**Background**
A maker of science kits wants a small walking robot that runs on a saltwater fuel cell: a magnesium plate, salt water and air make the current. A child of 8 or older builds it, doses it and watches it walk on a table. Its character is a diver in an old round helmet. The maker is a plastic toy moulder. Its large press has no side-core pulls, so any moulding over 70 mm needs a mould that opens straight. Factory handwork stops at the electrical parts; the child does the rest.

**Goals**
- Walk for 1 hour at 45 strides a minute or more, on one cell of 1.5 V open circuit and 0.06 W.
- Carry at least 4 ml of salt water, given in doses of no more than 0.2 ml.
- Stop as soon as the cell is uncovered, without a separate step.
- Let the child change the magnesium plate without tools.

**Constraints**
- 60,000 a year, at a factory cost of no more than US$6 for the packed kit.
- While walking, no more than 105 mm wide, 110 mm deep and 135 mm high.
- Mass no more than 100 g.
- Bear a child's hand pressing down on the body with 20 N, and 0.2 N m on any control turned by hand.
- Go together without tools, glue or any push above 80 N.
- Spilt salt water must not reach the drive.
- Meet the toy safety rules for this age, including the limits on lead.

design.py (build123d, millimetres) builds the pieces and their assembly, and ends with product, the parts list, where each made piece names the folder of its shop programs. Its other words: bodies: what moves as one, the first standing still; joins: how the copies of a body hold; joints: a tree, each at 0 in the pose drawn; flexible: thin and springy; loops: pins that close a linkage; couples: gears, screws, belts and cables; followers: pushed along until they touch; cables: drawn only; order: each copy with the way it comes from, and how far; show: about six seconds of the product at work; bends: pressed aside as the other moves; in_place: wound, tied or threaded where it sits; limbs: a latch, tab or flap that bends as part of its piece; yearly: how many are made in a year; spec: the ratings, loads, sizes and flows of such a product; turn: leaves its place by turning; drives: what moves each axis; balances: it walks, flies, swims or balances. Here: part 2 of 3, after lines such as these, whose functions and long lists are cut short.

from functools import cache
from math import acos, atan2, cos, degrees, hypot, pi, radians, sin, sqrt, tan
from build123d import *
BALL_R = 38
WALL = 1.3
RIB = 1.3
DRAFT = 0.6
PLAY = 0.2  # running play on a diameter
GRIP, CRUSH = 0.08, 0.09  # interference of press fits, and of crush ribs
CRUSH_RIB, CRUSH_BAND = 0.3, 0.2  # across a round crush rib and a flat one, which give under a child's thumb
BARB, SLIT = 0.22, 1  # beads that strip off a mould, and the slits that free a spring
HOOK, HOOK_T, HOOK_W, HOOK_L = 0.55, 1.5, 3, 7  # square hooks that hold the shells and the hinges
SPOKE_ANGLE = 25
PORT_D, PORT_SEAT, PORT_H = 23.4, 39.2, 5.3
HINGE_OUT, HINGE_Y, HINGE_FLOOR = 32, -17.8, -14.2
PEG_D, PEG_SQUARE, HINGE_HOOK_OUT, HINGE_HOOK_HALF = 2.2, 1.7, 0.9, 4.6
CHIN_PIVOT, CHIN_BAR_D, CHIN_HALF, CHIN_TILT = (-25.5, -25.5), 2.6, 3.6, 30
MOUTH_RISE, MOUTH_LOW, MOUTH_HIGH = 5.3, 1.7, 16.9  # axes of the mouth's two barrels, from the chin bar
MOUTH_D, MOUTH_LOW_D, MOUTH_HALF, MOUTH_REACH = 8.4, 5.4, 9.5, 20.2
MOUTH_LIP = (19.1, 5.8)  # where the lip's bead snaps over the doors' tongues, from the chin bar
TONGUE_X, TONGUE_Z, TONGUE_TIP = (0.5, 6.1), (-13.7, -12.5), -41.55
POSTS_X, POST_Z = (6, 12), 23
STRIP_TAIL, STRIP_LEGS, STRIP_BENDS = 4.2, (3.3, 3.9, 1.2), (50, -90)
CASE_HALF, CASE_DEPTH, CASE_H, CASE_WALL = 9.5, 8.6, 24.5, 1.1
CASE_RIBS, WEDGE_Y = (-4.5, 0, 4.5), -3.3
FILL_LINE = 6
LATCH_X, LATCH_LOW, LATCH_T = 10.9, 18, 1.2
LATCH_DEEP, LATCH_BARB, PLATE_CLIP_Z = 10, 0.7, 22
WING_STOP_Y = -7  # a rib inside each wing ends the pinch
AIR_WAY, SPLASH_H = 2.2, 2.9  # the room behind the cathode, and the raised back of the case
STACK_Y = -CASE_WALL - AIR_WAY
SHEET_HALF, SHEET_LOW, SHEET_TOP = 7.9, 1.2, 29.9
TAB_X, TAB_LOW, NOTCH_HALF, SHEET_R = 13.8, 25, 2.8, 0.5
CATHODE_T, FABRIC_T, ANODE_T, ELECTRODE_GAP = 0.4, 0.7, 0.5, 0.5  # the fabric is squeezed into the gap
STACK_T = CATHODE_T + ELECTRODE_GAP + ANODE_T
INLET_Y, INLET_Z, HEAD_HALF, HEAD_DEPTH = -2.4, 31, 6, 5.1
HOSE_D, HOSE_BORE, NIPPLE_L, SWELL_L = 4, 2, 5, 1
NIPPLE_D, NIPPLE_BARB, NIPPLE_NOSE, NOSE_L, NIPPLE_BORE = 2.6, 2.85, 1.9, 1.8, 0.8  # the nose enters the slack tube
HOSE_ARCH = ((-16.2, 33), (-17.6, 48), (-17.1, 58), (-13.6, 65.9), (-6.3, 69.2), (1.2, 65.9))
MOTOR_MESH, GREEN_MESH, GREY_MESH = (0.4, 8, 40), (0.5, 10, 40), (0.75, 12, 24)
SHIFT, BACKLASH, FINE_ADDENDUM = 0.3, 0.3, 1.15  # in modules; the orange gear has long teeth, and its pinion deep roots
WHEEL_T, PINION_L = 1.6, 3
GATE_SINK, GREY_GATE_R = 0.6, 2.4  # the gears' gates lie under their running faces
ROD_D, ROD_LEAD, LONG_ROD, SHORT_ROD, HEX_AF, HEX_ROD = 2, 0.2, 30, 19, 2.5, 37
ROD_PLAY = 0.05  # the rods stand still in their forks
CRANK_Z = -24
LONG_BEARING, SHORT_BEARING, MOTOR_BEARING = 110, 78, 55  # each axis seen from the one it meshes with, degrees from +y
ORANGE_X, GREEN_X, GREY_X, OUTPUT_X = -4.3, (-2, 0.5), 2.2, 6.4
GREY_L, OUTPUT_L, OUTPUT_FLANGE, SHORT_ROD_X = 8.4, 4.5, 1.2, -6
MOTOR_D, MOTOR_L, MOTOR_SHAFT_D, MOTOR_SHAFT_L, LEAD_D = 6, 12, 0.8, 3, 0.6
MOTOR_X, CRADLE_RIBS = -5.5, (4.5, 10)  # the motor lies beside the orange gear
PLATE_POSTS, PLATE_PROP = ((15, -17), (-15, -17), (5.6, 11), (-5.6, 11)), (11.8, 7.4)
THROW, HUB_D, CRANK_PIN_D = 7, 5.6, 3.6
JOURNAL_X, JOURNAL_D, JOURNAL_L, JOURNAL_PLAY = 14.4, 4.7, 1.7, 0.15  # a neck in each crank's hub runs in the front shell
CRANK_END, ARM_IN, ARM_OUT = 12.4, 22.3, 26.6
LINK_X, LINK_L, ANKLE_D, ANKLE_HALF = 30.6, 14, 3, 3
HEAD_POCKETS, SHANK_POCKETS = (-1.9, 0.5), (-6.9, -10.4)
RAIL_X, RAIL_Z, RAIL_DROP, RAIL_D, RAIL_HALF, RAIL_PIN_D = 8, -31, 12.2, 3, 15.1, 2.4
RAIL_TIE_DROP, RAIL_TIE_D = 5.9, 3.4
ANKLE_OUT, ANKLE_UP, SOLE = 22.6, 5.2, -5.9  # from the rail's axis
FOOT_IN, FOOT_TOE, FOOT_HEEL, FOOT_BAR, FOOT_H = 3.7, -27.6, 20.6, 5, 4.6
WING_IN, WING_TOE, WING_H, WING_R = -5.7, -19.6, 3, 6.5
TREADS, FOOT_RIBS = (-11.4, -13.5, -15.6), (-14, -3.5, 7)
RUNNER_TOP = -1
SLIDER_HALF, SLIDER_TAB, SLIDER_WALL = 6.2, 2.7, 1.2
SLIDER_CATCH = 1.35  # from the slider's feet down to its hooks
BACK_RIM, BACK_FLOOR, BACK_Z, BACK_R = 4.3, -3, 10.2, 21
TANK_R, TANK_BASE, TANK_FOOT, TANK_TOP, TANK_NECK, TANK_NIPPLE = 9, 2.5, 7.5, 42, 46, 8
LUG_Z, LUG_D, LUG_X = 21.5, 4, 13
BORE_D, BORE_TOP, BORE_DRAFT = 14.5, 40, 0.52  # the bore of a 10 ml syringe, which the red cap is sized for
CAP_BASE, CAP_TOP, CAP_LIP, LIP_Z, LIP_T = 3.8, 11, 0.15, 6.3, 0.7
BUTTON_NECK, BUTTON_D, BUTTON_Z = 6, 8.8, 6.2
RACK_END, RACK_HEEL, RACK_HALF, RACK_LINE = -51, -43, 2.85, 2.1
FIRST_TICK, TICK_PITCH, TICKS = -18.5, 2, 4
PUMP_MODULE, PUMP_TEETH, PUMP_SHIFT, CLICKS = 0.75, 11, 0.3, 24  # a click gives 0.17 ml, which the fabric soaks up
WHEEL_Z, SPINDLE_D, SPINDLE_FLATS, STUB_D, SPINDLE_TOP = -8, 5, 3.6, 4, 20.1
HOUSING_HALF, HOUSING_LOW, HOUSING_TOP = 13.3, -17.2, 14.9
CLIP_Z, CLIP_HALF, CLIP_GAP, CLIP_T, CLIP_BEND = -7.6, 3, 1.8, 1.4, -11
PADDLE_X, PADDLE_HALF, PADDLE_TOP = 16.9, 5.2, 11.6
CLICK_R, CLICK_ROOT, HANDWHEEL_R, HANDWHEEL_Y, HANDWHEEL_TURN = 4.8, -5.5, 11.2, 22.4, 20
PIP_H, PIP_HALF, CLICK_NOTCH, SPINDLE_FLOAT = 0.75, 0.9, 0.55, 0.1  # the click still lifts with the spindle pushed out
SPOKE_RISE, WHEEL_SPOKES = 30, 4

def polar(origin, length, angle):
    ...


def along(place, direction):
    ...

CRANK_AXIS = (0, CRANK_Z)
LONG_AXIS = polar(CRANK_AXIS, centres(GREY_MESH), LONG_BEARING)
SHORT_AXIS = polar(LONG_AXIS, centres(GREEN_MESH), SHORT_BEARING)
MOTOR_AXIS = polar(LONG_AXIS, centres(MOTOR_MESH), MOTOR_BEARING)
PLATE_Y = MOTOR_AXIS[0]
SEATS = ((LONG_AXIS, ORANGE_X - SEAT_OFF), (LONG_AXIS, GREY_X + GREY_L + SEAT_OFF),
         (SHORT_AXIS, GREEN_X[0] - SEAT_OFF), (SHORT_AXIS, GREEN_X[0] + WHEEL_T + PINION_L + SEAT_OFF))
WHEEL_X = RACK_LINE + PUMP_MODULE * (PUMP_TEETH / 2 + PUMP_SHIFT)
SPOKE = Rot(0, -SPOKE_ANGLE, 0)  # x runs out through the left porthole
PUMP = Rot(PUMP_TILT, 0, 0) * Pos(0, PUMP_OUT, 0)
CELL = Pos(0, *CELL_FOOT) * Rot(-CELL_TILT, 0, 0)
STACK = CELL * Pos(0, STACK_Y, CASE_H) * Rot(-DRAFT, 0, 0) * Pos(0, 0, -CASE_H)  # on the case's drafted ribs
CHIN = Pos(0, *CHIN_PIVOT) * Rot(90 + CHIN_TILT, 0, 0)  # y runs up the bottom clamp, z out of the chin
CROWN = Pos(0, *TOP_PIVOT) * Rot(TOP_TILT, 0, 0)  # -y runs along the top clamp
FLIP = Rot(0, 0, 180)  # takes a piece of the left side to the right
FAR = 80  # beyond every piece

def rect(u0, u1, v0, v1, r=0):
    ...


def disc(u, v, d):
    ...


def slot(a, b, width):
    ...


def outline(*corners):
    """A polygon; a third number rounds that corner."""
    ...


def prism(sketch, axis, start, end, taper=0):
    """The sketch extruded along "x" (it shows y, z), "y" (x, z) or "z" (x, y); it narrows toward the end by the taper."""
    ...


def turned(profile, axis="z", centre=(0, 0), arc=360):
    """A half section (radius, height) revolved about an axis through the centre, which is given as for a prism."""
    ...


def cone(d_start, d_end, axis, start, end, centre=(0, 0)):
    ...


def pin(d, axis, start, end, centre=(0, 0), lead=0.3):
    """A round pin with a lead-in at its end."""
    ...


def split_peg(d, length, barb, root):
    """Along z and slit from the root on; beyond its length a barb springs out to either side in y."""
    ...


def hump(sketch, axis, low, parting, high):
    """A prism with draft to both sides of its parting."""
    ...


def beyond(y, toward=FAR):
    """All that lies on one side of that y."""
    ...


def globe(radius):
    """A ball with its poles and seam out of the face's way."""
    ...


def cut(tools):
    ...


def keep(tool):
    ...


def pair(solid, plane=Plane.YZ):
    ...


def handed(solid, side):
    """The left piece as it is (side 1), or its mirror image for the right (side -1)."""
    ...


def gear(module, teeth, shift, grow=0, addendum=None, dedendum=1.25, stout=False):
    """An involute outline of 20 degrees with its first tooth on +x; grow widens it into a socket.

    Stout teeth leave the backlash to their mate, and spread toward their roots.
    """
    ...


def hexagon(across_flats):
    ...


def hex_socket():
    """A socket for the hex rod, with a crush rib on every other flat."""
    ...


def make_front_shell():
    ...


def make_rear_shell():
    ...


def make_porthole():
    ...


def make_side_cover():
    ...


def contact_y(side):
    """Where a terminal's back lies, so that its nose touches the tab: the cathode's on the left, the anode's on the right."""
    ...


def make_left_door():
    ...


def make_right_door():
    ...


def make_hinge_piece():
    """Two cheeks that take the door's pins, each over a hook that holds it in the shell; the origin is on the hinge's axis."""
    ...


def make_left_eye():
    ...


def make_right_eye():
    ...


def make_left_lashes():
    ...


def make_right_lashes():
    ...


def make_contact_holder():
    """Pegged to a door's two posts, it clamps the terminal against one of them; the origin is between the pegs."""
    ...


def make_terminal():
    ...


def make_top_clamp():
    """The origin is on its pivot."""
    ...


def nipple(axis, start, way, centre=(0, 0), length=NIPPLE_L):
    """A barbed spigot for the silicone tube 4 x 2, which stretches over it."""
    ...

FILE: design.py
@cache
def make_bottom_clamp():
    """In the chin's frame: the origin is on the chin bar."""
    r, high, low = MOUTH_D / 2, (MOUTH_HIGH, MOUTH_RISE), (MOUTH_LOW, MOUTH_RISE)
    with BuildPart() as clamp:
        side_view = outline((-2.5, -1.9, 0.8), (2.5, -1.9, 0.8), (2.7, 2.6), (4.4, 3.6),
                            (MOUTH_HIGH, 3.6), (MOUTH_HIGH, 7.7), (MOUTH_LOW + 1, 7.7),
                            (-0.7, MOUTH_RISE), (-2.55, 1.4))
        add(prism(side_view + disc(*low, MOUTH_LOW_D), "x", -10, 10) & hump(rect(-CHIN_HALF, CHIN_HALF, -10, 30), "z", -5, MOUTH_RISE, 10))
        barrel = outline((0, 0), (r, 0), (r, 8, 0.6), (3.5, 8.1), (3.5, MOUTH_HALF - 0.05, 0.8), (0, MOUTH_HALF))
        add(pair(turned(barrel, "x", high)))
        add(pair(nipple("x", MOUTH_HALF, 1, high)) + pair(nipple("x", CHIN_HALF, 1, low)))
        cut(CHIN.inverse() * globe(BALL_R + 0.05) & prism(rect(-20, 20, 8, 30), "z", -5, 10))
        pocket = prism(rect(-CHIN_HALF + 1.1, CHIN_HALF - 1.1, MOUTH_LOW + 1, MOUTH_HIGH - r), "z", 9, MOUTH_RISE - 0.5, DRAFT)
        cut(pocket - prism(slot(low, (MOUTH_LOW, 0), MOUTH_LOW_D), "x", -5, 5))
        # the barrel is hollow behind, and a bead on its upper lip snaps over the doors' tongues
        lip_y, bead_z = MOUTH_LIP
        hollow = outline((MOUTH_HIGH - 3.1, 0), (lip_y + 0.06, 0), (lip_y - 0.02, 8.25, 0.6), (MOUTH_HIGH - 3, 8.25, 2.4))
        cut(prism(hollow, "x", -10, 10) & prism(rect(-6.9, 6.9, 0, 30), "z", 0, 10, DRAFT))
        bead = outline((lip_y + 0.2, bead_z + 1.1), (lip_y - BARB, bead_z), (lip_y + 0.2, bead_z - 0.45))
        add(prism(bead, "x", -TONGUE_X[1], TONGUE_X[1]))
        lip = outline((MOUTH_HIGH, 0), (lip_y + 4, 0), (lip_y + 4, bead_z - 1.1), (lip_y + 0.9, bead_z - 1.1), (lip_y - BARB - 0.05, bead_z))
        cut(prism(lip, "x", -TONGUE_X[1] - 0.4, TONGUE_X[1] + 0.4))
        rim = rect(-6.9, 6.9, MOUTH_HIGH - r - 0.1, MOUTH_HIGH + r + 0.1) - rect(-CHIN_HALF, CHIN_HALF, 0, MOUTH_HIGH)
        cut(prism(rim, "z", 0, 3.9))
        # a notch for the fingernail, in the barrel's top
        cut(prism(rect(-4.4, 4.4, MOUTH_HIGH + r - 0.8, 30, 1), "z", 0, MOUTH_RISE))
        # jaws that snap on the chin bar
        jaw = CHIN_BAR_D / 2 - 0.15
        mouth = outline((-jaw, 0), (jaw, 0), (jaw, -1), (jaw + 0.45, -2), (-jaw - 0.45, -2), (-jaw, -1))
        cut(prism(disc(0, 0, CHIN_BAR_D + 0.1) + mouth, "x", -10, 10))
        cut(prism(rect(-2.3, 2.3, -0.05, jaw), "z", 0, 6.2, DRAFT))
    return clamp.part


def sleeve(at, way, length):
    """A tube's end, which swells over the barb of a spigot of that length."""
    r, bore, shank = HOSE_D / 2, HOSE_BORE / 2, (NIPPLE_D - GRIP) / 2
    barb, end = SWELL_L + NOSE_L, SWELL_L + length
    wall = outline((bore, 0), (r, 0), (r + 0.4, barb - 0.6, 3), (r + 0.2, barb + 1.8), (r + 0.2, end),
                   (shank, end), (shank, barb), (NIPPLE_BARB / 2 - GRIP / 2, barb), (bore, SWELL_L + 0.6))
    return Plane(at, z_dir=way) * turned(wall)


def hose(path, grips=(NIPPLE_L, NIPPLE_L)):
    """The tube along a path, with a stretched end beyond each end of it."""
    with BuildPart() as tube:
        with BuildSketch(Plane(path @ 0, z_dir=path % 0)):
            Circle(HOSE_D / 2)
            Circle(HOSE_BORE / 2, mode=Mode.SUBTRACT)
        sweep(path=path)
        add([sleeve(path @ 0, -(path % 0), grips[0]), sleeve(path @ 1, path % 1, grips[1])])
    return tube.part


@cache
def make_mouth_tube():
    """Half of the mouth, in the plane of the bottom clamp's spigots."""
    start, end = MOUTH_HALF + NIPPLE_L + SWELL_L, CHIN_HALF + NIPPLE_L + SWELL_L
    with BuildLine() as path:
        upper = JernArc((start, MOUTH_HIGH), (1, 0), MOUTH_REACH - start, -90)
        lower = JernArc(upper @ 1, (0, -1), (upper @ 1).Y - MOUTH_LOW, -90)
        Line(lower @ 1, (end, MOUTH_LOW))
    return hose(path.wire())


@cache
def make_feed_hose():
    inlet, outlet = STACK * Pos(0, INLET_Y, INLET_Z + NIPPLE_L + SWELL_L), PUMP * Pos(0, 0, TANK_NECK + TANK_NIPPLE + SWELL_L)
    ends = along(inlet, (0, 0, 1)), along(outlet, (0, 0, -1))
    with BuildLine() as path:
        Spline(inlet.position, *[(0, y, z) for y, z in HOSE_ARCH], outlet.position, tangents=ends)
    return hose(path.wire(), (NIPPLE_L, TANK_NIPPLE))


# ---------------------------------------------------------------- cell

def plate_clip(face, grow):
    """The bump on the case's middle rib, whose face lies at that y; grown, it is the plate's notch."""
    z = PLATE_CLIP_Z
    return outline((face - 0.3, z - 0.6 - grow), (face + BARB + grow, z - 0.2 - grow), (face + BARB + grow, z + 0.1 + grow),
                   (face - 0.3, z + 1.4 + grow))


@cache
def make_cell_case():
    inner, front = CASE_HALF - CASE_WALL, CASE_WALL - CASE_DEPTH
    with BuildPart() as case:
        plan = outline((-CASE_HALF, 0), (CASE_HALF, 0), (CASE_HALF, -CASE_DEPTH, 2.4), (-CASE_HALF, -CASE_DEPTH, 2.4))
        add(prism(plan, "z", CASE_H, 0, DRAFT))
        fillet(case.edges().group_by(Axis.Z)[0], 0.8)
        # the line that the liquid must stay under
        face = -CASE_DEPTH + (CASE_H - FILL_LINE) * tan(radians(DRAFT))
        add(prism(outline((face + 0.1, FILL_LINE - 0.4), (face - 0.12, FILL_LINE), (face + 0.1, FILL_LINE + 0.4)), "x", -6, 6))
        with BuildSketch(mode=Mode.PRIVATE) as room:
            add(outline((-inner, -CASE_WALL), (inner, -CASE_WALL), (inner, front, 1.3), (-inner, front, 1.3)))
            # front ribs wedge the compression plate; back ribs leave air ways behind the cathode
            add([rect(x - 0.6, x + 0.6, -CASE_DEPTH, STACK_Y + WEDGE_Y) for x in CASE_RIBS], mode=Mode.SUBTRACT)
            add([rect(x - 0.6, x + 0.6, STACK_Y, 0) for x in CASE_RIBS], mode=Mode.SUBTRACT)
        cut(prism(room.sketch, "z", CASE_H, CASE_WALL, DRAFT))
        # the back stands higher than the front, so that a surplus spills clear of the latches' windows
        splash = rect(-CASE_HALF, CASE_HALF, STACK_Y + 0.3, 0) - rect(-inner, inner, -CASE_DEPTH, -CASE_WALL)
        add(prism(splash, "z", CASE_H, CASE_H + SPLASH_H, DRAFT))
        # a bump on the middle rib keeps the compression plate down
        rib = STACK_Y + WEDGE_Y + (CASE_H - PLATE_CLIP_Z) * tan(radians(DRAFT))
        add(prism(plate_clip(rib, 0), "x", -0.55, 0.55))
        # two hairpin latches reach through the bay's floor; pinching the wings draws their barbs in, until their ribs lie on the case
        gap, t, catch_y = CASE_HALF - LATCH_X, LATCH_T, WALL + 0.15
        hairpin = ((0, -1.1), (0, LATCH_DEEP - t, 0.6), (gap, LATCH_DEEP - t, 0.6), (gap, -0.5), (gap - t, -0.5),
                   (gap - t, LATCH_DEEP, 1.8), (t, LATCH_DEEP, 1.8), (t, 4.2),
                   (t + LATCH_BARB, catch_y + 0.5), (t + LATCH_BARB, catch_y), (t, catch_y))
        near, far = WING_STOP_Y - t / 2, WING_STOP_Y + t / 2
        stop = (3.5, near), (t, near, 0.4), (t, far, 0.4), (3.4, far)
        wing = (t, -0.3), (3.2, -2.4), (4.7, -3.6), (5.3, -9.8, 0.5), (3.7, -10, 0.5), *stop, (3.3, -4.8), (2.1, -3.7)
        add(pair(prism(Pos(LATCH_X, 0) * outline(*hairpin, *wing), "z", CASE_H, LATCH_LOW, DRAFT)))
    return case.part


def inlet_bore():
    return prism(disc(0, INLET_Y, NIPPLE_BORE), "z", INLET_Z + NIPPLE_L, INLET_Z - 1.3)


@cache
def make_compression_plate():
    back, half_top = -STACK_T, CASE_HALF - CASE_WALL + GRIP / 2
    half_low = half_top - (CASE_H - 2) * tan(radians(DRAFT))
    with BuildPart() as plate:
        edge = [(half_low - 0.6, 1.4), (half_low, 2), (half_top, CASE_H), (CASE_HALF, CASE_H), (CASE_HALF, CASE_H + 1.2)]
        add(prism(outline(*edge, *[(-x, z) for x, z in edge[::-1]]), "y", back, back - CASE_WALL))
        toe = WEDGE_Y + (CASE_H - 3) * tan(radians(2 * DRAFT))
        wedge = outline((back, 1.6), (back - 1.4, 1.6), (toe, 3), (WEDGE_Y, CASE_H + 0.2), (back, CASE_H + 0.2))
        add([prism(wedge, "x", x - 0.55, x + 0.55) for x in CASE_RIBS])
        rib = WEDGE_Y + (CASE_H - PLATE_CLIP_Z) * tan(radians(2 * DRAFT))
        cut(prism(plate_clip(rib, 0.03), "x", -1, 1))
        # the head, with a lip that keeps the sheets down
        add(prism(rect(-HEAD_HALF, HEAD_HALF, CASE_H + 0.1, INLET_Z, 1), "y", back, -HEAD_DEPTH, DRAFT))
        add(prism(rect(1 - HEAD_HALF, HEAD_HALF - 1, SHEET_TOP + 0.15, INLET_Z), "y", back, 0))
        add(nipple("z", INLET_Z, 1, (0, INLET_Y)))
        # the drop wets the fabric through the anode's notch, and the rest runs down into the case
        half = CASE_RIBS[-1] - 0.6
        cut(prism(rect(-half, half, CASE_H - 0.6, INLET_Z - 1.2, 0.4), "y", back, 1.2 - HEAD_DEPTH, DRAFT))
        cut(inlet_bore())
    return plate.part

def electrode(side, notch):
    """The corners of an electrode's blank: its tab stands out to that side."""
    corners = [(-SHEET_HALF, SHEET_LOW), (SHEET_HALF, SHEET_LOW), (SHEET_HALF, TAB_LOW), (TAB_X, TAB_LOW), (TAB_X, SHEET_TOP)]
    if notch:
        corners += [(NOTCH_HALF, SHEET_TOP), (NOTCH_HALF, TAB_LOW), (-NOTCH_HALF, TAB_LOW), (-NOTCH_HALF, SHEET_TOP)]
    return [(side * x, y, SHEET_R) for x, y in corners + [(-SHEET_HALF, SHEET_TOP)]]


def fabric_corners():
    """The fabric overlaps the electrodes, so that they never touch."""
    half, top = SHEET_HALF + 0.2, SHEET_TOP + 0.1
    return [(x, y, SHEET_R) for x, y in ((-half, SHEET_LOW), (half, SHEET_LOW), (half, top), (-half, top))]


@cache
def make_anode():
    with BuildPart() as anode:
        extrude(outline(*electrode(-1, True)), ANODE_T)
    return anode.part


@cache
def make_cathode():
    with BuildPart() as cathode:
        extrude(outline(*electrode(1, False)), CATHODE_T)
    return cathode.part


@cache
def make_fabric():
    with BuildPart() as fabric:
        extrude(outline(*fabric_corners()), FABRIC_T)
    return fabric.part


# ---------------------------------------------------------------- drive: z is each piece's axis

def rod(length):
    with BuildPart() as bar:
        Cylinder(ROD_D / 2, length, align=(Align.CENTER, Align.CENTER, Align.MIN))
        chamfer(bar.edges().filter_by(GeomType.CIRCLE), ROD_LEAD)
    return bar.part


def make_long_rod():
    return rod(LONG_ROD)


def make_short_rod():
    return rod(SHORT_ROD)


def make_hex_rod():
    with BuildPart() as bar:
        extrude(hexagon(HEX_AF), HEX_ROD / 2, both=True)
    return bar.part


def make_motor():
    """A 6 x 12 coreless motor; the origin is the middle of its front face."""
    with BuildPart() as can:
        add(turned(outline((0, -MOTOR_L), (MOTOR_D / 2, -MOTOR_L, 0.2), (MOTOR_D / 2, 0, 0.3), (0, 0))))
        cut(prism(disc(0, 0, MOTOR_SHAFT_D + 0.04), "z", -MOTOR_L + 2, 1))
    return can.part


def make_motor_shaft():
    with BuildPart() as shaft:
        add(pin(MOTOR_SHAFT_D, "z", -MOTOR_L + 2.05, MOTOR_SHAFT_L, lead=0.1))
    return shaft.part


@cache
def make_motor_pinion():
    with BuildPart() as pinion:
        extrude(gear(*MOTOR_MESH[:2], SHIFT + 0.1, dedendum=FINE_ADDENDUM + 0.25), 2.5, dir=(0, 0, 1))
        cut(prism(disc(0, 0, MOTOR_SHAFT_D - 0.03), "z", -1, 4))
    return pinion.part


def compound_gear(mesh, shift, addendum=1):
    with BuildPart() as wheel:
        extrude(gear(mesh[0], mesh[2], -shift, addendum=addendum), WHEEL_T, dir=(0, 0, 1))
        extrude(gear(*GREEN_MESH[:2], SHIFT), WHEEL_T + PINION_L, dir=(0, 0, 1))
        # a shallow ring leaves only hub and rim to rub
        cut(prism(disc(0, 0, mesh[0] * mesh[2] - 4) - disc(0, 0, 5), "z", 0, GATE_SINK))
        cut(prism(disc(0, 0, ROD_D + 0.1), "z", -1, 6))
    return wheel.part


@cache
def make_orange_gear():
    return compound_gear(MOTOR_MESH, SHIFT + 0.1, FINE_ADDENDUM)


@cache
def make_green_gear():
    return compound_gear(GREEN_MESH, SHIFT)


@cache
def make_grey_pinion():
    """Its cup is splined onto the second green gear's pinion."""
    cup = OUTPUT_X - GREY_X - 0.3
    with BuildPart() as pinion:
        add(cone(12.6, 12.5, "z", 0, cup))
        extrude(Pos(0, 0, 1) * gear(*GREY_MESH[:2], SHIFT), GREY_L - 1, dir=(0, 0, 1))
        extrude(gear(*GREEN_MESH[:2], SHIFT, 0.05), PINION_L + 0.1, dir=(0, 0, 1), mode=Mode.SUBTRACT)
        cut(prism(disc(0, 0, 10.4) - disc(0, 0, 8.2), "z", 0, cup - 1.2))
        cut(prism(disc(GREY_GATE_R, 0, 1.6), "z", GREY_L, GREY_L - GATE_SINK))  # a dimple for the gate
        cut(prism(disc(0, 0, ROD_D + 0.1), "z", -1, 10))
    return pinion.part


@cache
def make_output_gear():
    with BuildPart() as wheel:
        extrude(gear(GREY_MESH[0], GREY_MESH[2], -SHIFT), OUTPUT_L, dir=(0, 0, 1))
        add(prism(disc(0, 0, 20.4), "z", OUTPUT_L, OUTPUT_L + OUTPUT_FLANGE))
        add(prism(disc(0, 0, 7), "z", OUTPUT_L, OUTPUT_L + 1.5))
        cut(prism(disc(0, 0, 13.2) - disc(0, 0, 5.6), "z", 0, OUTPUT_L - 0.2, 1))
        cut(prism(hex_socket(), "z", -1, 10))
    return wheel.part


def motor_room():
    """The plate's trough, less two bands that crush on the can and press it toward its gear, into the shell's cradle."""
    room = prism(disc(*MOTOR_AXIS, MOTOR_D + PLAY), "x", MOTOR_X, MOTOR_X - MOTOR_L - 0.05)
    band = disc(*MOTOR_AXIS, MOTOR_D + 1) - disc(*MOTOR_AXIS, MOTOR_D - CRUSH)
    return room - [prism(band, "x", MOTOR_X - back - 0.4, MOTOR_X - back + 0.4) for back in CRADLE_RIBS]


def crank_keeper():
    """Seen from the front: the finger of the plate that shuts the left crank's fork."""
    return rect(JOURNAL_X - JOURNAL_L / 2 + PLAY, JOURNAL_X + JOURNAL_L / 2 - PLAY, CRANK_Z - 2, PLATE_POSTS[0][1] - 1.9)


@cache
def make_gearbox_plate():
    """Pegged behind the cell's bay, it shuts the forks of all three shafts, and the motor's cradle."""
    z, r, back = MOTOR_AXIS[1], MOTOR_D / 2, PLATE_Y + WALL
    left, right = GREEN_X[0] - 0.25, GREEN_X[0] + WHEEL_T + PINION_L + 0.25
    rim = ((12.6, -19.6, 1.5), (17.6, -19.6, 1.5), (17.6, 2, 3), (8.5, 15, 3), (-8.5, 15, 3),
           (-18.6, 3, 3), (-18.6, -8), (-17.4, -9.5), (-17.4, -19.6, 1.5), (-10, -19.6, 1.5))
    round_gears = ((ORANGE_X - 0.25, -15), (ORANGE_X - 0.25, z - 2.3), (MOTOR_X, z - 2.3), (MOTOR_X, z + 2.3), (left, z + 2.3),
                   (left, 11.7), (right, 11.7), (right, -7.4), (10.6, -7.4), (10.6, -13.2), (12.6, -13.2))
    with BuildPart() as plate:
        add(prism(outline(*rim, *round_gears), "y", PLATE_Y, back))
        add([prism(disc(x, z_post, 4.6), "y", PLATE_Y, PLATE_Y + 2.8) for x, z_post in PLATE_POSTS])
        trough = prism(disc(*MOTOR_AXIS, MOTOR_D + 2.4), "x", MOTOR_X - 1, MOTOR_X - MOTOR_L + 1)
        add(trough & beyond(PLATE_Y))
        cut(motor_room())
        cut(prism(rect(MOTOR_X - MOTOR_L + 1, -FAR, z - 0.5, z + r - 0.8), "y", 0, FAR))  # way for the leads
        for (y, z_rod), x in SEATS:
            add(prism(rect(x - RIB / 2, x + RIB / 2, z_rod - 0.95, z_rod + 0.95), "y", PLATE_Y + 0.5, y + (ROD_D + ROD_PLAY) / 2, DRAFT))
        add(pair(prism(crank_keeper(), "y", (JOURNAL_D + JOURNAL_PLAY) / 2, JOURNAL_D / 2 + 1.4)))
        add(pair(prism(crank_keeper() & rect(0, FAR, rim[0][1], 0), "y", PLATE_Y, JOURNAL_D / 2 + 1)))
        cut([prism(disc(x, z_post, PEG_D), "y", 0, 5) for x, z_post in PLATE_POSTS])
    return plate.part


# ---------------------------------------------------------------- legs

@cache
def make_crank():
    """z runs out along the crankshaft from the robot's middle; the pin's eye lies on +x."""
    with BuildPart() as crank:
        add(cone(HUB_D - 0.05, HUB_D + 0.15, "z", CRANK_END, ARM_IN))
        # the neck runs in the front shell's fork, and the collar behind it keeps the crank on the rod
        cut(turned(rect(JOURNAL_D / 2, HUB_D, JOURNAL_X - JOURNAL_L / 2, JOURNAL_X + JOURNAL_L / 2)))
        add(prism(slot((0, 0), (THROW, 0), 6.1), "z", ARM_IN, ARM_OUT, DRAFT))
        fillet(crank.edges().group_by(Axis.Z)[-1], 0.4)
        cut(prism(hex_socket(), "z", CRANK_END, HEX_ROD / 2))
        cut(cone(2.2, 2, "z", HEX_ROD / 2, ARM_OUT - 1.5))
        cut(prism(disc(THROW, 0, CRANK_PIN_D + PLAY), "z", ARM_IN, ARM_OUT))
    return crank.part


@cache
def link(side):
    """The origin is on the crank pin's axis, over the ankle."""
    face, neck = ARM_OUT + 0.15 - LINK_X, ARM_IN - 0.15 - LINK_X
    with BuildPart() as leg:
        add(turned(outline((0, 3.9), (3, 3.85, 0.3), (3, face + 0.05), (0, face)), "x"))
        # the pin snaps through the crank; its slit stands upright, so that the weight bends the prongs edgewise
        add(Pos(face + 0.1, 0, 0) * Rot(0, -90, 0) * split_peg(CRANK_PIN_D, face - neck + 0.1, 0.42, 0.2))
        add(prism(rect(-2.7, 2.7, -2.4, 2.4, 2), "z", -1, -4.4))
        shank = outline((-2.3, -0.8, 0.3), (0, -0.8), (2.3, 0), (2.3, 2, 0.8), (-2.3, 2, 0.8)) + disc(0.3, 0, 4)
        add(prism(shank, "z", -4, -LINK_L + 2))
        add(prism(disc(0, -LINK_L, 6.8), "y", -ANKLE_HALF + 0.15, ANKLE_HALF - 0.15))
        jaw = ANKLE_D / 2 - 0.25
        mouth = outline((0, jaw), (-1.6, jaw), (-4, jaw + 1), (-4, -jaw - 1), (-1.6, -jaw), (0, -jaw))
        cut(prism(Pos(0, -LINK_L) * (mouth + disc(0, 0, ANKLE_D + PLAY)), "y", -4, 4))
        # cored from behind
        cut([prism(rect(-2.4, 2.6, z, z + 1.4), "y", 3.2, -0.8, DRAFT) for z in HEAD_POCKETS])
        cut([prism(rect(-1.1, 1.1, z, z + 2.5), "y", 2.6, -0.4, DRAFT) for z in SHANK_POCKETS])
    return handed(leg.part, side)


def make_left_link():
    return link(1)


def make_right_link():
    return link(-1)


@cache
def make_rail():
    """A swinging frame; the origin is on its pivot. The foot slides on its lower bar, with which the posts' tips are flush."""
    r, inner = RAIL_D / 2, RAIL_HALF - 1.6
    with BuildPart() as rail:
        post = outline((-3, 2.8, 2.8), (3, 2.8, 2.8), (3, -7.4, 2), (1.8, -9.4, 3),
                       (r, -RAIL_DROP), (-r, -RAIL_DROP), (-1.8, -9.4, 3), (-3, -7.4, 2))
        add(prism(post + disc(0, -RAIL_DROP, RAIL_D), "y", inner, RAIL_HALF))
        add(prism(slot((0, -6.6), (0, -RAIL_DROP - 0.7), 1.2), "y", RAIL_HALF, RAIL_HALF + 0.9))
        add(pin(RAIL_PIN_D, "y", RAIL_HALF, RAIL_HALF + 2.4, lead=0.6))
        add(prism(disc(0, -RAIL_DROP, RAIL_D) + disc(0, -RAIL_TIE_DROP, RAIL_TIE_D), "y", 0, inner))
        mirror(about=Plane.XZ)
    return rail.part


def foot_ring(inset=0):
    """The foot's frame, seen from above."""
    outer = ANKLE_OUT + FOOT_BAR / 2
    return (rect(FOOT_IN + inset, outer - inset, FOOT_TOE + inset, FOOT_HEEL - inset, 7.4 - inset)
            - rect(FOOT_IN + FOOT_BAR - inset, outer - FOOT_BAR + inset,
                   FOOT_TOE + FOOT_BAR - inset, FOOT_HEEL - FOOT_BAR + inset, 2.2 + inset))


def wing_room(wall):
    """The hollow under the foot's inner wing."""
    toe, heel = WING_TOE + wall, FOOT_HEEL - 0.3 - wall
    inner, outer = WING_IN + wall, FOOT_IN + 1.15 - wall
    plan = outline((inner, toe, WING_R - wall), (outer, toe), (outer, heel), (inner, heel, WING_R - wall))
    return prism(plan, "z", SOLE, SOLE + WING_H - wall + 0.05)


def foot_arch():
    """The gap under and between the two uprights."""
    gap = outline((-8.5, SOLE - 1), (-8.5, SOLE), (-ANKLE_HALF - 0.2, SOLE + 0.6, 4), (-ANKLE_HALF, ANKLE_UP),
                  (ANKLE_HALF, ANKLE_UP), (ANKLE_HALF + 0.1, 0, 2), (10, SOLE), (10, SOLE - 1))
    return prism(gap, "x", ANKLE_OUT - 4, ANKLE_OUT + 4)


def foot_body(inset):
    """The frame with the rise to the ankle; with an inset it is the channel underneath."""
    deck, top = SOLE + FOOT_H - inset, ANKLE_UP + 3 - inset
    with BuildPart() as body:
        add(prism(foot_ring(inset), "z", SOLE, 10, DRAFT))
        rise = outline((-40, deck), (-8.2 + inset, deck, 2 + inset), (-8 + inset, top, 2.4 - inset),
                       (7.6 - inset, top, 2.4 - inset), (7.8 - inset, 3.4 - inset / 2, 2 + inset),
                       (13.2 - inset / 2, deck, 2 + inset), (40, deck), (40, SOLE), (-40, SOLE))
        keep(prism(rise, "x", ANKLE_OUT - 4, 40) + prism(rect(0, ANKLE_OUT - 4, -40, 40), "z", SOLE, deck))
        if not inset:
            crown = [face for face in body.faces() if face.bounding_box().min.Z > SOLE + 1]
            edges = [edge for face in crown for edge in face.edges()]
            fillet([edge for edge in edges if sum(edge.is_same(other) for other in edges) == 1], 1.5)
    return body.part


@cache
def foot(side):
    """The origin is on the rail's axis."""
    bore, deck, wall = (RAIL_D + PLAY) / 2 + 0.05, SOLE + WING_H, 1.25
    with BuildPart() as sole:
        wing = outline((WING_IN, WING_TOE, WING_R), (FOOT_IN + 1, WING_TOE), (FOOT_IN + 1, 12),
                       (FOOT_IN + 6, FOOT_HEEL - 0.3), (WING_IN, FOOT_HEEL - 0.3, WING_R))
        add(prism(wing, "z", SOLE, deck, DRAFT))
        fillet(sole.edges().group_by(Axis.Z)[-1], 0.5)
        cut(wing_room(wall))
        add(foot_body(0))
        middle = (FOOT_IN + ANKLE_OUT) / 2 + 1
        ribs = [rect(FOOT_IN, FOOT_IN + FOOT_BAR, y - 0.5, y + 0.5) for y in FOOT_RIBS] + [rect(middle - 0.5, middle + 0.5, -40, 40)]
        cut(foot_body(wall) - prism(rect(-ANKLE_HALF - wall, ANKLE_HALF + wall, SOLE - 1, 12), "x", ANKLE_OUT - 4, 40)
            - [prism(rib, "z", SOLE + 0.6, 0) for rib in ribs])
        cut(foot_arch())
        cleft = outline((-ANKLE_HALF, ANKLE_UP), (ANKLE_HALF, ANKLE_UP), (ANKLE_HALF + 0.1, 12), (-ANKLE_HALF - 0.1, 12))
        cut(prism(cleft, "x", ANKLE_OUT - 4, 40))
        add(prism(disc(ANKLE_OUT, ANKLE_UP, ANKLE_D), "y", -ANKLE_HALF - 0.6, ANKLE_HALF + 0.6))
        # three grooves round the outer bar
        waist = outline((-2.21, -1), (2.21, -1), (2.15, FOOT_H - 0.3, 1.1), (-2.15, FOOT_H - 0.3, 1.1))
        groove = Pos(ANKLE_OUT, SOLE) * (rect(-3, 3, -0.5, FOOT_H + 0.2) - waist)
        cut([prism(groove, "y", y - 0.45, y + 0.45) for y in TREADS])
        # slots for the slider's tabs
        cut(pair(prism(rect(bore - 0.1, bore + SLIDER_WALL + 0.45, -SLIDER_TAB - 0.1, SLIDER_TAB + 0.1), "z", SOLE, deck + 1)))
        # a runner along the wing bears the whole rail, so that the short slider cannot cock
        toe, heel = WING_TOE + 1, FOOT_HEEL - 1.3
        runner = outline((toe, deck - 0.5), (heel, deck - 0.5), (heel - 0.6, RUNNER_TOP, 1.5), (toe + 0.6, RUNNER_TOP, 1.5))
        add(prism(runner, "x", 0.1 - bore, bore - 0.1) - prism(disc(0, 0, 2 * bore), "y", -40, 40))
    return handed(sole.part, side)


def make_left_foot():
    return foot(1)


def make_right_foot():
    return foot(-1)


@cache
def make_slider():
    """It straddles the rail and clicks into the foot; the origin is on the rail's axis."""
    bore, deck = (RAIL_D + PLAY) / 2 + 0.05, SOLE + WING_H
    outer = bore + SLIDER_WALL
    with BuildPart() as slider:
        hoop = outline((-outer - 0.05, deck), (outer + 0.05, deck), (outer, outer, outer - 0.1), (-outer, outer, outer - 0.1))
        add(prism(hoop, "y", -10, 10) & prism(rect(-5, 5, -SLIDER_HALF, SLIDER_HALF), "z", deck, 5, DRAFT))
        cut(prism(disc(0, 0, 2 * bore) + outline((-bore, 0), (bore, 0), (bore + 0.04, deck), (-bore - 0.04, deck)), "y", -10, 10))
        tab = outline((bore + 0.04, deck), (outer + 0.05, deck), (outer, SOLE + 0.3), (bore + 0.1, SOLE + 0.3),
                      (bore - 0.45, deck - 1.6), (bore - 0.45, deck - SLIDER_CATCH), (bore + 0.04, deck - SLIDER_CATCH))
        add(pair(prism(tab, "y", -SLIDER_TAB, SLIDER_TAB)))
        # a window lets the mould reach the hooks
        cut(prism(rect(-bore - 0.04, bore + 0.04, -SLIDER_TAB - 0.1, SLIDER_TAB + 0.1), "z", deck, 5, -DRAFT))
    return slider.part


# ---------------------------------------------------------------- pump: in the pump's frame

def tank_room():
    """The bore, with a lead-in for the cap."""
    r, top = BORE_D / 2, TANK_NECK + TANK_NIPPLE
    end = r - (BORE_TOP - TANK_BASE) * tan(radians(BORE_DRAFT))
    return turned(outline((0, TANK_BASE), (r + 0.4, TANK_BASE), (r - 0.01, TANK_BASE + 1), (end, BORE_TOP, 4),
                          (1.5, BORE_TOP), (0.95, BORE_TOP + 1), (0.9, TANK_NECK - 1.6),
                          (NIPPLE_BORE / 2, TANK_NECK - 0.8), (NIPPLE_BORE / 2, top), (0, top)))


def lug_cores():
    return pair(cone(1.8, 1.7, "x", LUG_X, TANK_R + 0.3, (0, LUG_Z)))


@cache
def make_tank():
    with BuildPart() as tank:
        add(turned(outline((0, TANK_BASE), (TANK_R, TANK_BASE), (TANK_R, TANK_TOP - 1.9, 7),
                           (2.15, TANK_TOP), (2.05, TANK_NECK - 0.05), (0, TANK_NECK))))
        add(nipple("z", TANK_NECK, 1, length=TANK_NIPPLE))
        add(hump(rect(-TANK_R - 0.1, TANK_R + 0.1, TANK_BASE, TANK_FOOT), "y", -TANK_R - 0.1, 0, TANK_R + 0.1)
            & prism(rect(-TANK_R - 0.2, TANK_R + 0.2, -TANK_R - 0.1, TANK_R + 0.1, 4.5), "z", 0, 10))
        add(pair(pin(LUG_D, "x", TANK_R - 1, LUG_X, (0, LUG_Z))))
        cut([tank_room(), *lug_cores()])
    return tank.part


def button():
    """The rack's head, on which the cap is buttoned."""
    neck, r = BUTTON_NECK / 2, BUTTON_D / 2
    return outline((0, CAP_BASE), (neck, CAP_BASE), (neck, BUTTON_Z), (r, BUTTON_Z + 0.05),
                   (r, BUTTON_Z + 1), (neck - 0.4, BUTTON_Z + 2.3), (0, BUTTON_Z + 2.35))


@cache
def make_piston_cap():
    """A cup seal: its thin lip follows the bore's draft with little drag, and its nose fills the tank's dome."""
    lip, heel, nose = BORE_D / 2 + CAP_LIP, BORE_D / 2 - 0.6, BUTTON_D / 2 + 0.9
    with BuildPart() as cap:
        add(turned(outline((0, CAP_BASE), (heel, CAP_BASE), (heel + 0.1, CAP_BASE + 1), (lip, LIP_Z - 0.2), (lip, LIP_Z + 0.1),
                           (lip - 0.4, LIP_Z + 0.6), (lip - LIP_T - 0.1, LIP_Z + 0.6), (heel + 0.1 - LIP_T, CAP_BASE + 0.9),
                           (nose, CAP_BASE + 0.9), (nose, CAP_TOP, 3), (0, CAP_TOP))))
        cut(turned(button()))
    return cap.part


@cache
def make_rack():
    m, pitch, flank = PUMP_MODULE, pi * PUMP_MODULE, tan(radians(20))
    root, tip = RACK_LINE - 1.25 * m, RACK_LINE + m
    with BuildPart() as rack:
        add(hump(rect(-RACK_HALF, tip, RACK_END, TANK_BASE + 0.2), "y", -RACK_HALF, 0, RACK_HALF))
        half = pitch / 4 + BACKLASH * m / 3
        gap = outline((root, -half + 1.25 * m * flank), (tip + 0.1, -half - (m + 0.1) * flank),
                      (tip + 0.1, half + (m + 0.1) * flank), (root, half - 1.25 * m * flank))
        cut([prism(Pos(0, WHEEL_Z - k * pitch) * gap, "y", -4, 4) for k in range(-2, round((WHEEL_Z - RACK_HEEL) / pitch))])
        # cored from the robot's side
        for low, high in ((RACK_END + 3, -25), (-24, TANK_BASE - 0.4)):
            cut(prism(rect(-RACK_HALF + 1, root - 1, low, high), "y", -RACK_HALF, RACK_HALF - 1.3, DRAFT))
        cut(prism(rect(-1.1, 1.1, RACK_END - 1, RACK_END + 2, 0.6), "y", -RACK_HALF, RACK_HALF, DRAFT))  # notch in its end
        # a flange backs the cap and guides it in the bore
        r = BORE_D / 2 - 0.5
        add(turned(outline((0, TANK_BASE - 0.15), (r, TANK_BASE - 0.08), (r, CAP_BASE - 0.05), (BUTTON_NECK / 2, CAP_BASE), (0, CAP_BASE))))
        add(turned(button()))
        cut(pair(prism(rect(-1.3, 1.3, CAP_BASE + 0.1, BUTTON_Z - 0.1), "y", BUTTON_NECK / 2, 0.6), Plane.XZ))
        # ticks that the filling is read by
        tick = prism(rect(-2.2, 0.4, -0.2, 0.2), "y", RACK_HALF - 0.25, 4)
        cut([Pos(0, 0, FIRST_TICK - k * TICK_PITCH) * tick for k in range(TICKS)])
    return rack.part


def spindle_flats(grow=0):
    """The spindle's end, whose two flats carry the handwheel's torque."""
    half = (SPINDLE_FLATS + grow) / 2
    return disc(0, 0, SPINDLE_D - 0.1 + grow) & rect(-half, half, -SPINDLE_D, SPINDLE_D)


@cache
def make_pump_pinion():
    """z runs out of the robot's back."""
    shoulder, end = HOUSING_TOP + 0.2, BACK_FLOOR - 2.6
    with BuildPart() as pinion:
        add(prism(FLIP * gear(PUMP_MODULE, PUMP_TEETH, PUMP_SHIFT, addendum=0.95, stout=True), "z", BACK_FLOOR + 0.15, RACK_HALF + 1))
        add(pin(STUB_D, "z", BACK_FLOOR + 0.2, end))
        add(cone(SPINDLE_D + 0.22, SPINDLE_D, "z", RACK_HALF + 1, shoulder))
        add(prism(spindle_flats(), "z", shoulder, SPINDLE_TOP))
        chamfer(pinion.edges().group_by(Axis.Z)[-1], 0.3)
        cut([cone(2, 1.75, "z", end, end + 15), cone(1.5, 1.3, "z", SPINDLE_TOP, SPINDLE_TOP - 9)])
    return pinion.part


@cache
def make_handwheel():
    """z runs out of the robot's back."""
    base, hub = HOUSING_TOP + 0.2, CLICK_R + 0.65
    with BuildPart() as wheel:
        add(turned(outline((0, base), (hub - 0.06, base), (hub, HANDWHEEL_Y - 1.1, 1), (0, HANDWHEEL_Y - 0.6))))
        rim = rect(HANDWHEEL_R - 1.6, HANDWHEEL_R + 1.4, HANDWHEEL_Y - 1.6, HANDWHEEL_Y + 1.6, 1.4)
        add(turned(rim + slot((HANDWHEEL_R, HANDWHEEL_Y), (HANDWHEEL_R + 1.3, HANDWHEEL_Y), 1.2)))
        spoke = Pos(HANDWHEEL_R - 1, 0, HANDWHEEL_Y) * Rot(0, -SPOKE_RISE, 0) * prism(disc(0, 0, 2.3), "x", -7.8, 0.4)
        knob = turned(outline((0, HANDWHEEL_R + 0.5), (1.1, HANDWHEEL_R + 0.5), (1.3, HANDWHEEL_R + 4.3, 1.1), (0, HANDWHEEL_R + 4.3)),
                      "x", (0, HANDWHEEL_Y))
        for part in (spoke, knob):
            add([Rot(0, 0, HANDWHEEL_TURN + 360 * k / WHEEL_SPOKES) * part for k in range(WHEEL_SPOKES)])
        # a blind socket, with two bands that crush on each of the spindle's flats, and one on each end
        half = CRUSH_BAND / 2
        bands = rect(-half, half, -hub, hub) + [rect(-hub, hub, y - half, y + half) for y in (-1, 1)]
        cut(prism(spindle_flats(0.06) - (bands - spindle_flats(-CRUSH)), "z", base, SPINDLE_TOP + 0.2))
        cut(turned(rect(3, 4, HANDWHEEL_Y - 1.35, HANDWHEEL_Y)))  # a ring sunk into the hub's face
        # notches for the click, one for each drop
        notch = prism(outline((-CLICK_NOTCH, base), (CLICK_NOTCH, base), (0, base + CLICK_NOTCH)), "x", CLICK_R - 0.3, hub + 1)
        cut([Rot(0, 0, 180 + 360 * k / CLICKS) * notch for k in range(CLICKS)])
    return wheel.part


def housing_body(inset):
    """The housing's hood and its apron over the tank's foot; with an inset it is the room inside."""
    with BuildPart() as body:
        add(prism(rect(-HOUSING_HALF + inset, HOUSING_HALF - inset, HOUSING_LOW + inset, 0.4 - inset, 5 - inset),
                  "y", BACK_RIM, HOUSING_TOP - 0.4 - inset, 1))
        fillet(body.edges().group_by(Axis.Y)[-1], 3 - inset)
        half, top = TANK_R + 0.2 + WALL - inset, TANK_R + 0.15 + WALL - inset
        apron = outline((-half, BACK_RIM), (half, BACK_RIM), (half - 0.1, top, 2.6 - inset), (0.1 - half, top, 2.6 - inset))
        add(prism(apron, "z", -5, 10) & prism(rect(-20, 20, -6, 7.6 + inset), "y", BACK_RIM, 12, DRAFT))
    return body.part


def clip_gap():
    """The two faces inside a hairpin clip, as x and y: from the hood's rim down to the bend, and up again to the paddle's top."""
    side, free = HOUSING_HALF, HOUSING_HALF + CLIP_GAP
    return ((side, BACK_RIM), (side + 0.16, CLIP_BEND - 0.7, 0.7), (free - 0.1, CLIP_BEND - 0.7, 0.7),
            (free, BACK_FLOOR), (PADDLE_X, BACK_RIM), (PADDLE_X + 0.1, PADDLE_TOP))


def clip_width():
    return prism(rect(0, FAR, CLIP_Z - CLIP_HALF - 0.08, CLIP_Z + CLIP_HALF + 0.08), "y", PADDLE_TOP, CLIP_BEND - 3, DRAFT)


def pump_clip():
    """A hairpin that reaches through the recess's floor. Its free leg carries the barb and the paddle, so that a pinch frees it."""
    side, free, pad = HOUSING_HALF, HOUSING_HALF + CLIP_GAP + CLIP_T, PADDLE_X + CLIP_T + 0.1
    under, bottom = BACK_FLOOR - WALL - 0.05, CLIP_BEND - 0.7 - CLIP_T
    outside = ((pad, PADDLE_TOP), (pad, BACK_RIM - 1), (free + 0.3, BACK_FLOOR + 0.3), (free, BACK_FLOOR + 0.1), (free, under),
               (free + HOOK, under), (free + HOOK, under - 0.5), (free, under - 2), (free, bottom, 1.9),
               (side - WALL + 0.17, bottom, 1.9), (side - WALL, BACK_RIM))
    with BuildPart() as clip:
        add(prism(outline(*clip_gap(), *outside), "z", -20, 0) & clip_width())
        # the paddle, with a raised rim on three sides
        paddle = rect(BACK_RIM + 1.2, PADDLE_TOP, CLIP_Z - PADDLE_HALF, CLIP_Z + PADDLE_HALF, 1.8)
        add(prism(paddle, "x", PADDLE_X, pad + 0.9) - prism(outline(*clip_gap(), (side, PADDLE_TOP)), "z", -20, 0))
        cut(prism(rect(0, PADDLE_TOP - 1.3, CLIP_Z - PADDLE_HALF + 1.3, CLIP_Z + PADDLE_HALF - 1.3, 0.6), "x", pad, pad + 1))
    return clip.part


@cache
def make_pump_housing():
    pip = WHEEL_X - CLICK_R
    with BuildPart() as housing:
        add(housing_body(0))
        add(prism(rect(-9.6, 9.6, WHEEL_Z - 5.6, WHEEL_Z + 5.2, 3.4), "y", HOUSING_TOP - 1, HOUSING_TOP))
        cut(housing_body(WALL))
        # guides of the rack
        for low, high in ((HOUSING_LOW + 1, WHEEL_Z - 4.6), (WHEEL_Z + 4.2, -1)):
            add(prism(rect(-RACK_HALF - 1.5, -RACK_HALF - 0.1, low, high), "y", HOUSING_TOP - 1.5, BACK_FLOOR + 0.05, DRAFT))
        for z in (WHEEL_Z - 5.3, WHEEL_Z + 4.9):
            add(prism(rect(-RACK_HALF - 0.5, 0.8, z - RIB / 2, z + RIB / 2), "y", HOUSING_TOP - 1.5, RACK_HALF + 0.15, DRAFT))
        # bearing of the spindle, and the click's tongue with its pip
        bore, mouth = SPINDLE_D + 0.15, RACK_HALF + 1 + SPINDLE_FLOAT
        add(cone(bore + 2.4, bore + 2.6, "y", mouth, HOUSING_TOP - 1, (WHEEL_X, WHEEL_Z)))
        cut(cone(bore + 0.24, bore, "y", mouth, HOUSING_TOP, (WHEEL_X, WHEEL_Z)))
        free = rect(-12, pip + 0.9, WHEEL_Z - 2.8, WHEEL_Z + 2.8, 1.4) & rect(CLICK_ROOT, 5, -20, 0)
        cut(prism(free, "y", HOUSING_TOP - 2.5, HOUSING_TOP - 1))
        cut(prism(free - rect(-14, pip + 0.1, WHEEL_Z - 1.8, WHEEL_Z + 1.8, 0.6), "y", HOUSING_TOP - 2.5, 16))
        tooth = outline((HOUSING_TOP - 0.1, WHEEL_Z - PIP_HALF), (HOUSING_TOP + PIP_H, WHEEL_Z, 0.2), (HOUSING_TOP - 0.1, WHEEL_Z + PIP_HALF))
        add(prism(tooth, "x", pip - 0.9, pip + 0.1))
        # the apron's cheeks reach in beside the tank's foot
        add(pair(prism(rect(TANK_R + 0.22, TANK_R + 0.18 + WALL, 0.4, TANK_FOOT), "y", BACK_RIM, BACK_FLOOR + 1, DRAFT)))
        add(pair(pump_clip()))
    return housing.part



def leg_pose(crank):
    """For a left leg with its crank at that angle from +y: the pin's y and z, the rail's swing and the foot's roll, both outward and up."""
    y, z = polar(CRANK_AXIS, THROW, crank)
    across, down = LINK_X - RAIL_X, z - LINK_L - RAIL_Z
    reach, span = hypot(across, down), hypot(ANKLE_OUT, ANKLE_UP)
    hang = degrees(atan2(down, across) - acos((reach ** 2 + RAIL_DROP ** 2 - span ** 2) / (2 * reach * RAIL_DROP)))
    bar = polar((RAIL_X, RAIL_Z), RAIL_DROP, hang)
    roll = degrees(atan2(z - LINK_L - bar[1], LINK_X - bar[0]) - atan2(ANKLE_UP, ANKLE_OUT))
    return y, z, hang + 90, bar, roll


CRANK_ANGLE = -90
POSE = {1: leg_pose(CRANK_ANGLE), -1: leg_pose(CRANK_ANGLE + 180)}
LINK = {side: Pos(side * LINK_X, y, z) for side, (y, z, *_) in POSE.items()}
RAIL = {side: Pos(side * RAIL_X, 0, RAIL_Z) * Rot(0, -side * pose[2], 0) for side, pose in POSE.items()}
FOOT = {side: Pos(side * bar[0], y, bar[1]) * Rot(0, -side * roll, 0) for side, (y, _, _, bar, roll) in POSE.items()}
LEAN = Rot(0, -POSE[-1][4], 0)
BODY = Pos(0, 0, -(LEAN * FOOT[-1] * Pos(0, 0, SOLE)).position.Z) * LEAN
SPOKES = {1: SPOKE, -1: Rot(0, 180 + SPOKE_ANGLE, 0)}
HINGE = {side: spoke * Pos(HINGE_OUT, HINGE_Y, 0) for side, spoke in SPOKES.items()}
CONTACT = {side: Pos(side * POSTS_X[1], contact_y(side), POST_Z) for side in (1, -1)}
SPINDLE = PUMP * Pos(WHEEL_X, 0, WHEEL_Z) * Rot(-90, 0, 0)
UPRIGHT = Rot(90, 0, 0)  # stands a flat sheet in the stack

def on_rod(axis, x, turn=0):
    return Pos(x, *axis) * Location(Plane.YZ) * Rot(0, 0, turn)


def meshed(turn, teeth, bearing, mate_teeth):
    """The angle at which a gear meets one that stands at turn, and from which it lies toward bearing."""
    return bearing + 180 - 180 / mate_teeth - (turn - bearing) * teeth / mate_teeth


GREY_TURN = meshed(CRANK_ANGLE, GREY_MESH[2], LONG_BEARING, GREY_MESH[1])
GREEN_TURN = meshed(GREY_TURN, GREEN_MESH[2], SHORT_BEARING, GREEN_MESH[1])
ORANGE_TURN = meshed(GREEN_TURN, GREEN_MESH[2], SHORT_BEARING + 180, GREEN_MESH[1])
MOTOR_TURN = meshed(ORANGE_TURN, MOTOR_MESH[2], MOTOR_BEARING, MOTOR_MESH[1])


def point(place, *at):
    return list((BODY * place * Pos(*at or (0, 0, 0))).position)


def way(place, *direction):
    return list(along(BODY * place, direction))


if __name__ == "__main__":
    porthole, side_cover, hinge_piece = make_porthole(), make_side_cover(), make_hinge_piece()
    holder, terminal, mouth_tube = make_contact_holder(), make_terminal(), make_mouth_tube()
    green_gear, crank, rail, slider = make_green_gear(), make_crank(), make_rail(), make_slider()
    assembly = Compound(children=[
        BODY * make_front_shell(),  # Front shell-1
        BODY * make_rear_shell(),  # Rear shell-1
        *[BODY * spoke * Pos(PORT_SEAT, 0, 0) * Rot(0, 90, 0) * porthole for spoke in SPOKES.values()],  # Porthole
        BODY * side_cover,  # Side cover-1
        BODY * FLIP * side_cover,  # Side cover-2
        *[BODY * place * hinge_piece for place in HINGE.values()],  # Hinge piece
        BODY * make_left_door(),  # Left door-1
        BODY * make_right_door(),  # Right door-1
        BODY * make_left_eye(),  # Left eye-1
        BODY * make_right_eye(),  # Right eye-1
        BODY * make_left_lashes(),  # Left lashes-1
        BODY * make_right_lashes(),  # Right lashes-1
        *[BODY * place * Pos(side * (POSTS_X[0] - POSTS_X[1]) / 2, 0, 0) * holder for side, place in CONTACT.items()],  # Contact holder
        *[BODY * place * terminal for place in CONTACT.values()],  # Terminal
        BODY * CROWN * make_top_clamp(),  # Top clamp-1
        BODY * CHIN * make_bottom_clamp(),  # Bottom clamp-1
        *[BODY * CHIN * Pos(0, 0, MOUTH_RISE) * Rot(0, turn, 0) * mouth_tube for turn in (0, 180)],  # Mouth tube
        BODY * CELL * make_cell_case(),  # Cell case-1
        BODY * STACK * UPRIGHT * make_cathode(),  # Air cathode-1
        BODY * STACK * Pos(0, (FABRIC_T - ELECTRODE_GAP) / 2 - CATHODE_T, 0) * UPRIGHT * make_fabric(),  # Fabric-1
        BODY * STACK * Pos(0, -CATHODE_T - ELECTRODE_GAP, 0) * UPRIGHT * make_anode(),  # Anode-1
        BODY * STACK * make_compression_plate(),  # Compression plate-1
        BODY * make_feed_hose(),  # Feed hose-1
        BODY * make_gearbox_plate(),  # Gearbox plate-1
        BODY * on_rod(MOTOR_AXIS, MOTOR_X) * make_motor(),  # Motor-1
        BODY * on_rod(MOTOR_AXIS, MOTOR_X) * make_motor_shaft(),  # Motor shaft-1
        BODY * on_rod(MOTOR_AXIS, MOTOR_X + 0.5, MOTOR_TURN) * make_motor_pinion(),  # Motor pinion-1
        BODY * on_rod(LONG_AXIS, -LONG_ROD / 2) * make_long_rod(),  # Long rod-1
        BODY * on_rod(SHORT_AXIS, SHORT_ROD_X) * make_short_rod(),  # Short rod-1
        BODY * on_rod(LONG_AXIS, ORANGE_X, ORANGE_TURN) * make_orange_gear(),  # Orange gear-1
        BODY * on_rod(SHORT_AXIS, GREEN_X[0], GREEN_TURN) * green_gear,  # Green gear-1
        BODY * on_rod(LONG_AXIS, GREEN_X[1], GREY_TURN) * green_gear,  # Green gear-2
        BODY * on_rod(LONG_AXIS, GREY_X, GREY_TURN) * make_grey_pinion(),  # Grey pinion-1
        BODY * on_rod(CRANK_AXIS, OUTPUT_X, CRANK_ANGLE) * make_output_gear(),  # Output gear-1
        BODY * on_rod(CRANK_AXIS, 0, CRANK_ANGLE) * make_hex_rod(),  # Hex rod-1
        BODY * on_rod(CRANK_AXIS, 0, CRANK_ANGLE) * crank,  # Crank-1
        BODY * on_rod(CRANK_AXIS, 0, CRANK_ANGLE) * Rot(0, 180, 0) * crank,  # Crank-2
        BODY * LINK[1] * make_left_link(),  # Left link-1
        BODY * LINK[-1] * make_right_link(),  # Right link-1
        *[BODY * place * rail for place in RAIL.values()],  # Rail
        BODY * FOOT[1] * make_left_foot(),  # Left foot-1
        BODY * FOOT[-1] * make_right_foot(),  # Right foot-1
        *[BODY * place * slider for place in FOOT.values()],  # Slider
        BODY * PUMP * make_tank(),  # Tank-1
        BODY * PUMP * make_rack(),  # Rack-1
        BODY * PUMP * make_piston_cap(),  # Piston cap-1
        BODY * SPINDLE * make_pump_pinion(),  # Pump pinion-1
        BODY * PUMP * make_pump_housing(),  # Pump housing-1
        BODY * SPINDLE * make_handwheel(),  # Handwheel-1
    ])

WHITE, BLUE, TEAL = "#ececec plastic", "clear #0a84f0 plastic", "clear #009cc8 plastic"
MOULDED = {
    ("ABS", WHITE): ["Front shell", "Rear shell", "Left eye", "Right eye", "Left lashes", "Right lashes", "Contact holder",
                     "Top clamp", "Bottom clamp", "Pump housing"],
    # the clear pieces are moulded in the clear grade, MABS
    ("ABS", BLUE): ["Porthole", "Side cover", "Hinge piece", "Left door", "Right door",
                    "Gearbox plate", "Left foot", "Right foot", "Slider", "Handwheel"],
    ("ABS", TEAL): ["Tank", "Cell case", "Compression plate"],
    ("acetal (POM)", WHITE): ["Grey pinion", "Rack", "Pump pinion", "Left link", "Right link", "Rail"],
    ("PA6", WHITE): ["Output gear", "Crank"],
    ("acetal (POM)", "#2fa02f plastic"): ["Green gear"],
    ("acetal (POM)", "#f08040 plastic"): ["Orange gear"],
    ("PA6", "#e6dc28 plastic"): ["Motor pinion"],
    ("silicone", "#c8282d rubber"): ["Piston cap"],
}
MADE = {**MOULDED, ("cold-heading steel C10C", "nickel"): ["Long rod", "Short rod", "Hex rod"],  # free of lead, as a toy must be
        ("felt", "#e8e0dc felt"): ["Fabric"]}  # a non-woven separator cloth
MOTOR = "coreless DC motor 6 x 12, shaft 0.8 x 3, 1.5 V, 0.06 W, with leads"
TUBE = {"material": "silicone", "finish": "#d5e021 rubber", "tube": HOSE_D}
SIDES = (("left", 1, 1), ("right", -1, 2))  # name, side, number of the copy
HOME, ACROSS, BACK, FRONT, UP = Location(), (1, 0, 0), (0, 1, 0), (0, -1, 0), (0, 0, 1)
FORWARD = (-1, 0, 0)  # the cranks turn about this to walk forward
CELL_PARTS = ["Cell case-1", "Air cathode-1", "Fabric-1", "Anode-1", "Compression plate-1"]
DOOR_OPEN, TOP_OPEN, UNCLAMPED = 135, 146, {"top clamp": 35, "bottom clamp": 90}
FEED = radians(PUMP_MODULE * PUMP_TEETH / 2)  # the rack's mm for a degree of the handwheel


def hinge(name, on, moves, place, axis, **more):
    return {"name": name, "type": "hinge", "on": on, "moves": moves, "at": point(place), "axis": way(place, *axis), **more}


def stage(fast, slow, mesh, pinion, wheel):
    return {"follows": fast, "drive": slow, "ratio": -mesh[2] / mesh[1], "between": [pinion, wheel]}


def catch(name, door_name, side, span, low, high, root, turn, bend):
    """A door's springy finger: low, high and root are y and z."""
    left, right = sorted((side * (span[0] - 0.1), side * (span[1] + 0.1)))
    return {"name": name, "of": f"{door_name.title()} door-1", "box": [[left, *low], [right, *high]],
            "at": point(HOME, (left + right) / 2, *root), "axis": way(HOME, turn, 0, 0), "range": [0, bend]}


def lead(name, side, colour, slack):
    """From the motor's back, round a loop of slack and through the bay's window to the tail of that door's terminal."""
    y, z = MOTOR_AXIS[0] - side * 0.6, MOTOR_AXIS[1] + 1.4
    x, tail = side * POSTS_X[1], POST_Z + STRIP_TAIL - 0.7
    inside = [((MOTOR_X - MOTOR_L, y, z), FORWARD), ((MOTOR_X - MOTOR_L - 3, y, z + 3), UP), *slack, ((x, -8, tail - 1), FRONT)]
    on_door = [((x, contact_y(side) + back, tail), FRONT) for back in (3, 0)]
    return {"d": LEAD_D, "finish": f"{colour} rubber",
            "through": [[body, point(HOME, *at), way(HOME, *heading)]
                        for body, stretch in (("body", inside), (f"{name} door", on_door)) for at, heading in stretch]}


def put(copies, place, direction, travel=35):
    return {"put": copies, "from": way(place, *direction), "travel": travel}


product = {
    "name": "Saltwater fuel cell walking robot",
    "yearly": 60000,
    "pieces": {
        **{name: {"folder": name.lower().replace(" ", "_"), "material": material, "finish": finish}
           for (material, finish), names in MADE.items() for name in names},
        "Terminal": {"folder": "terminal", "material": "stainless spring steel 301", "finish": "nickel", "flexible": True},
        "Motor": {"bought": MOTOR, "material": "steel", "finish": "nickel", "grams": 1.5},
        "Motor shaft": {"bought": MOTOR, "material": "steel", "finish": "steel", "grams": 0.05},
        "Air cathode": {"bought": "air cathode, carbon on nickel mesh, 0.4 thick",
                        "material": "carbon on nickel mesh", "finish": "black", "grams": 0.3},
        "Anode": {"bought": "magnesium anode plate for salt water cells, AZ31B, 0.5 thick",  # used up, and sold as a refill
                  "material": "magnesium AZ31B", "finish": "aluminium", "grams": 0.4},
        "Feed hose": {"bought": "silicone tube 4 x 2, 80 long", "grams": 0.9, **TUBE},
        "Mouth tube": {"bought": "silicone tube 4 x 2, 36 long", "grams": 0.4, **TUBE},
    },
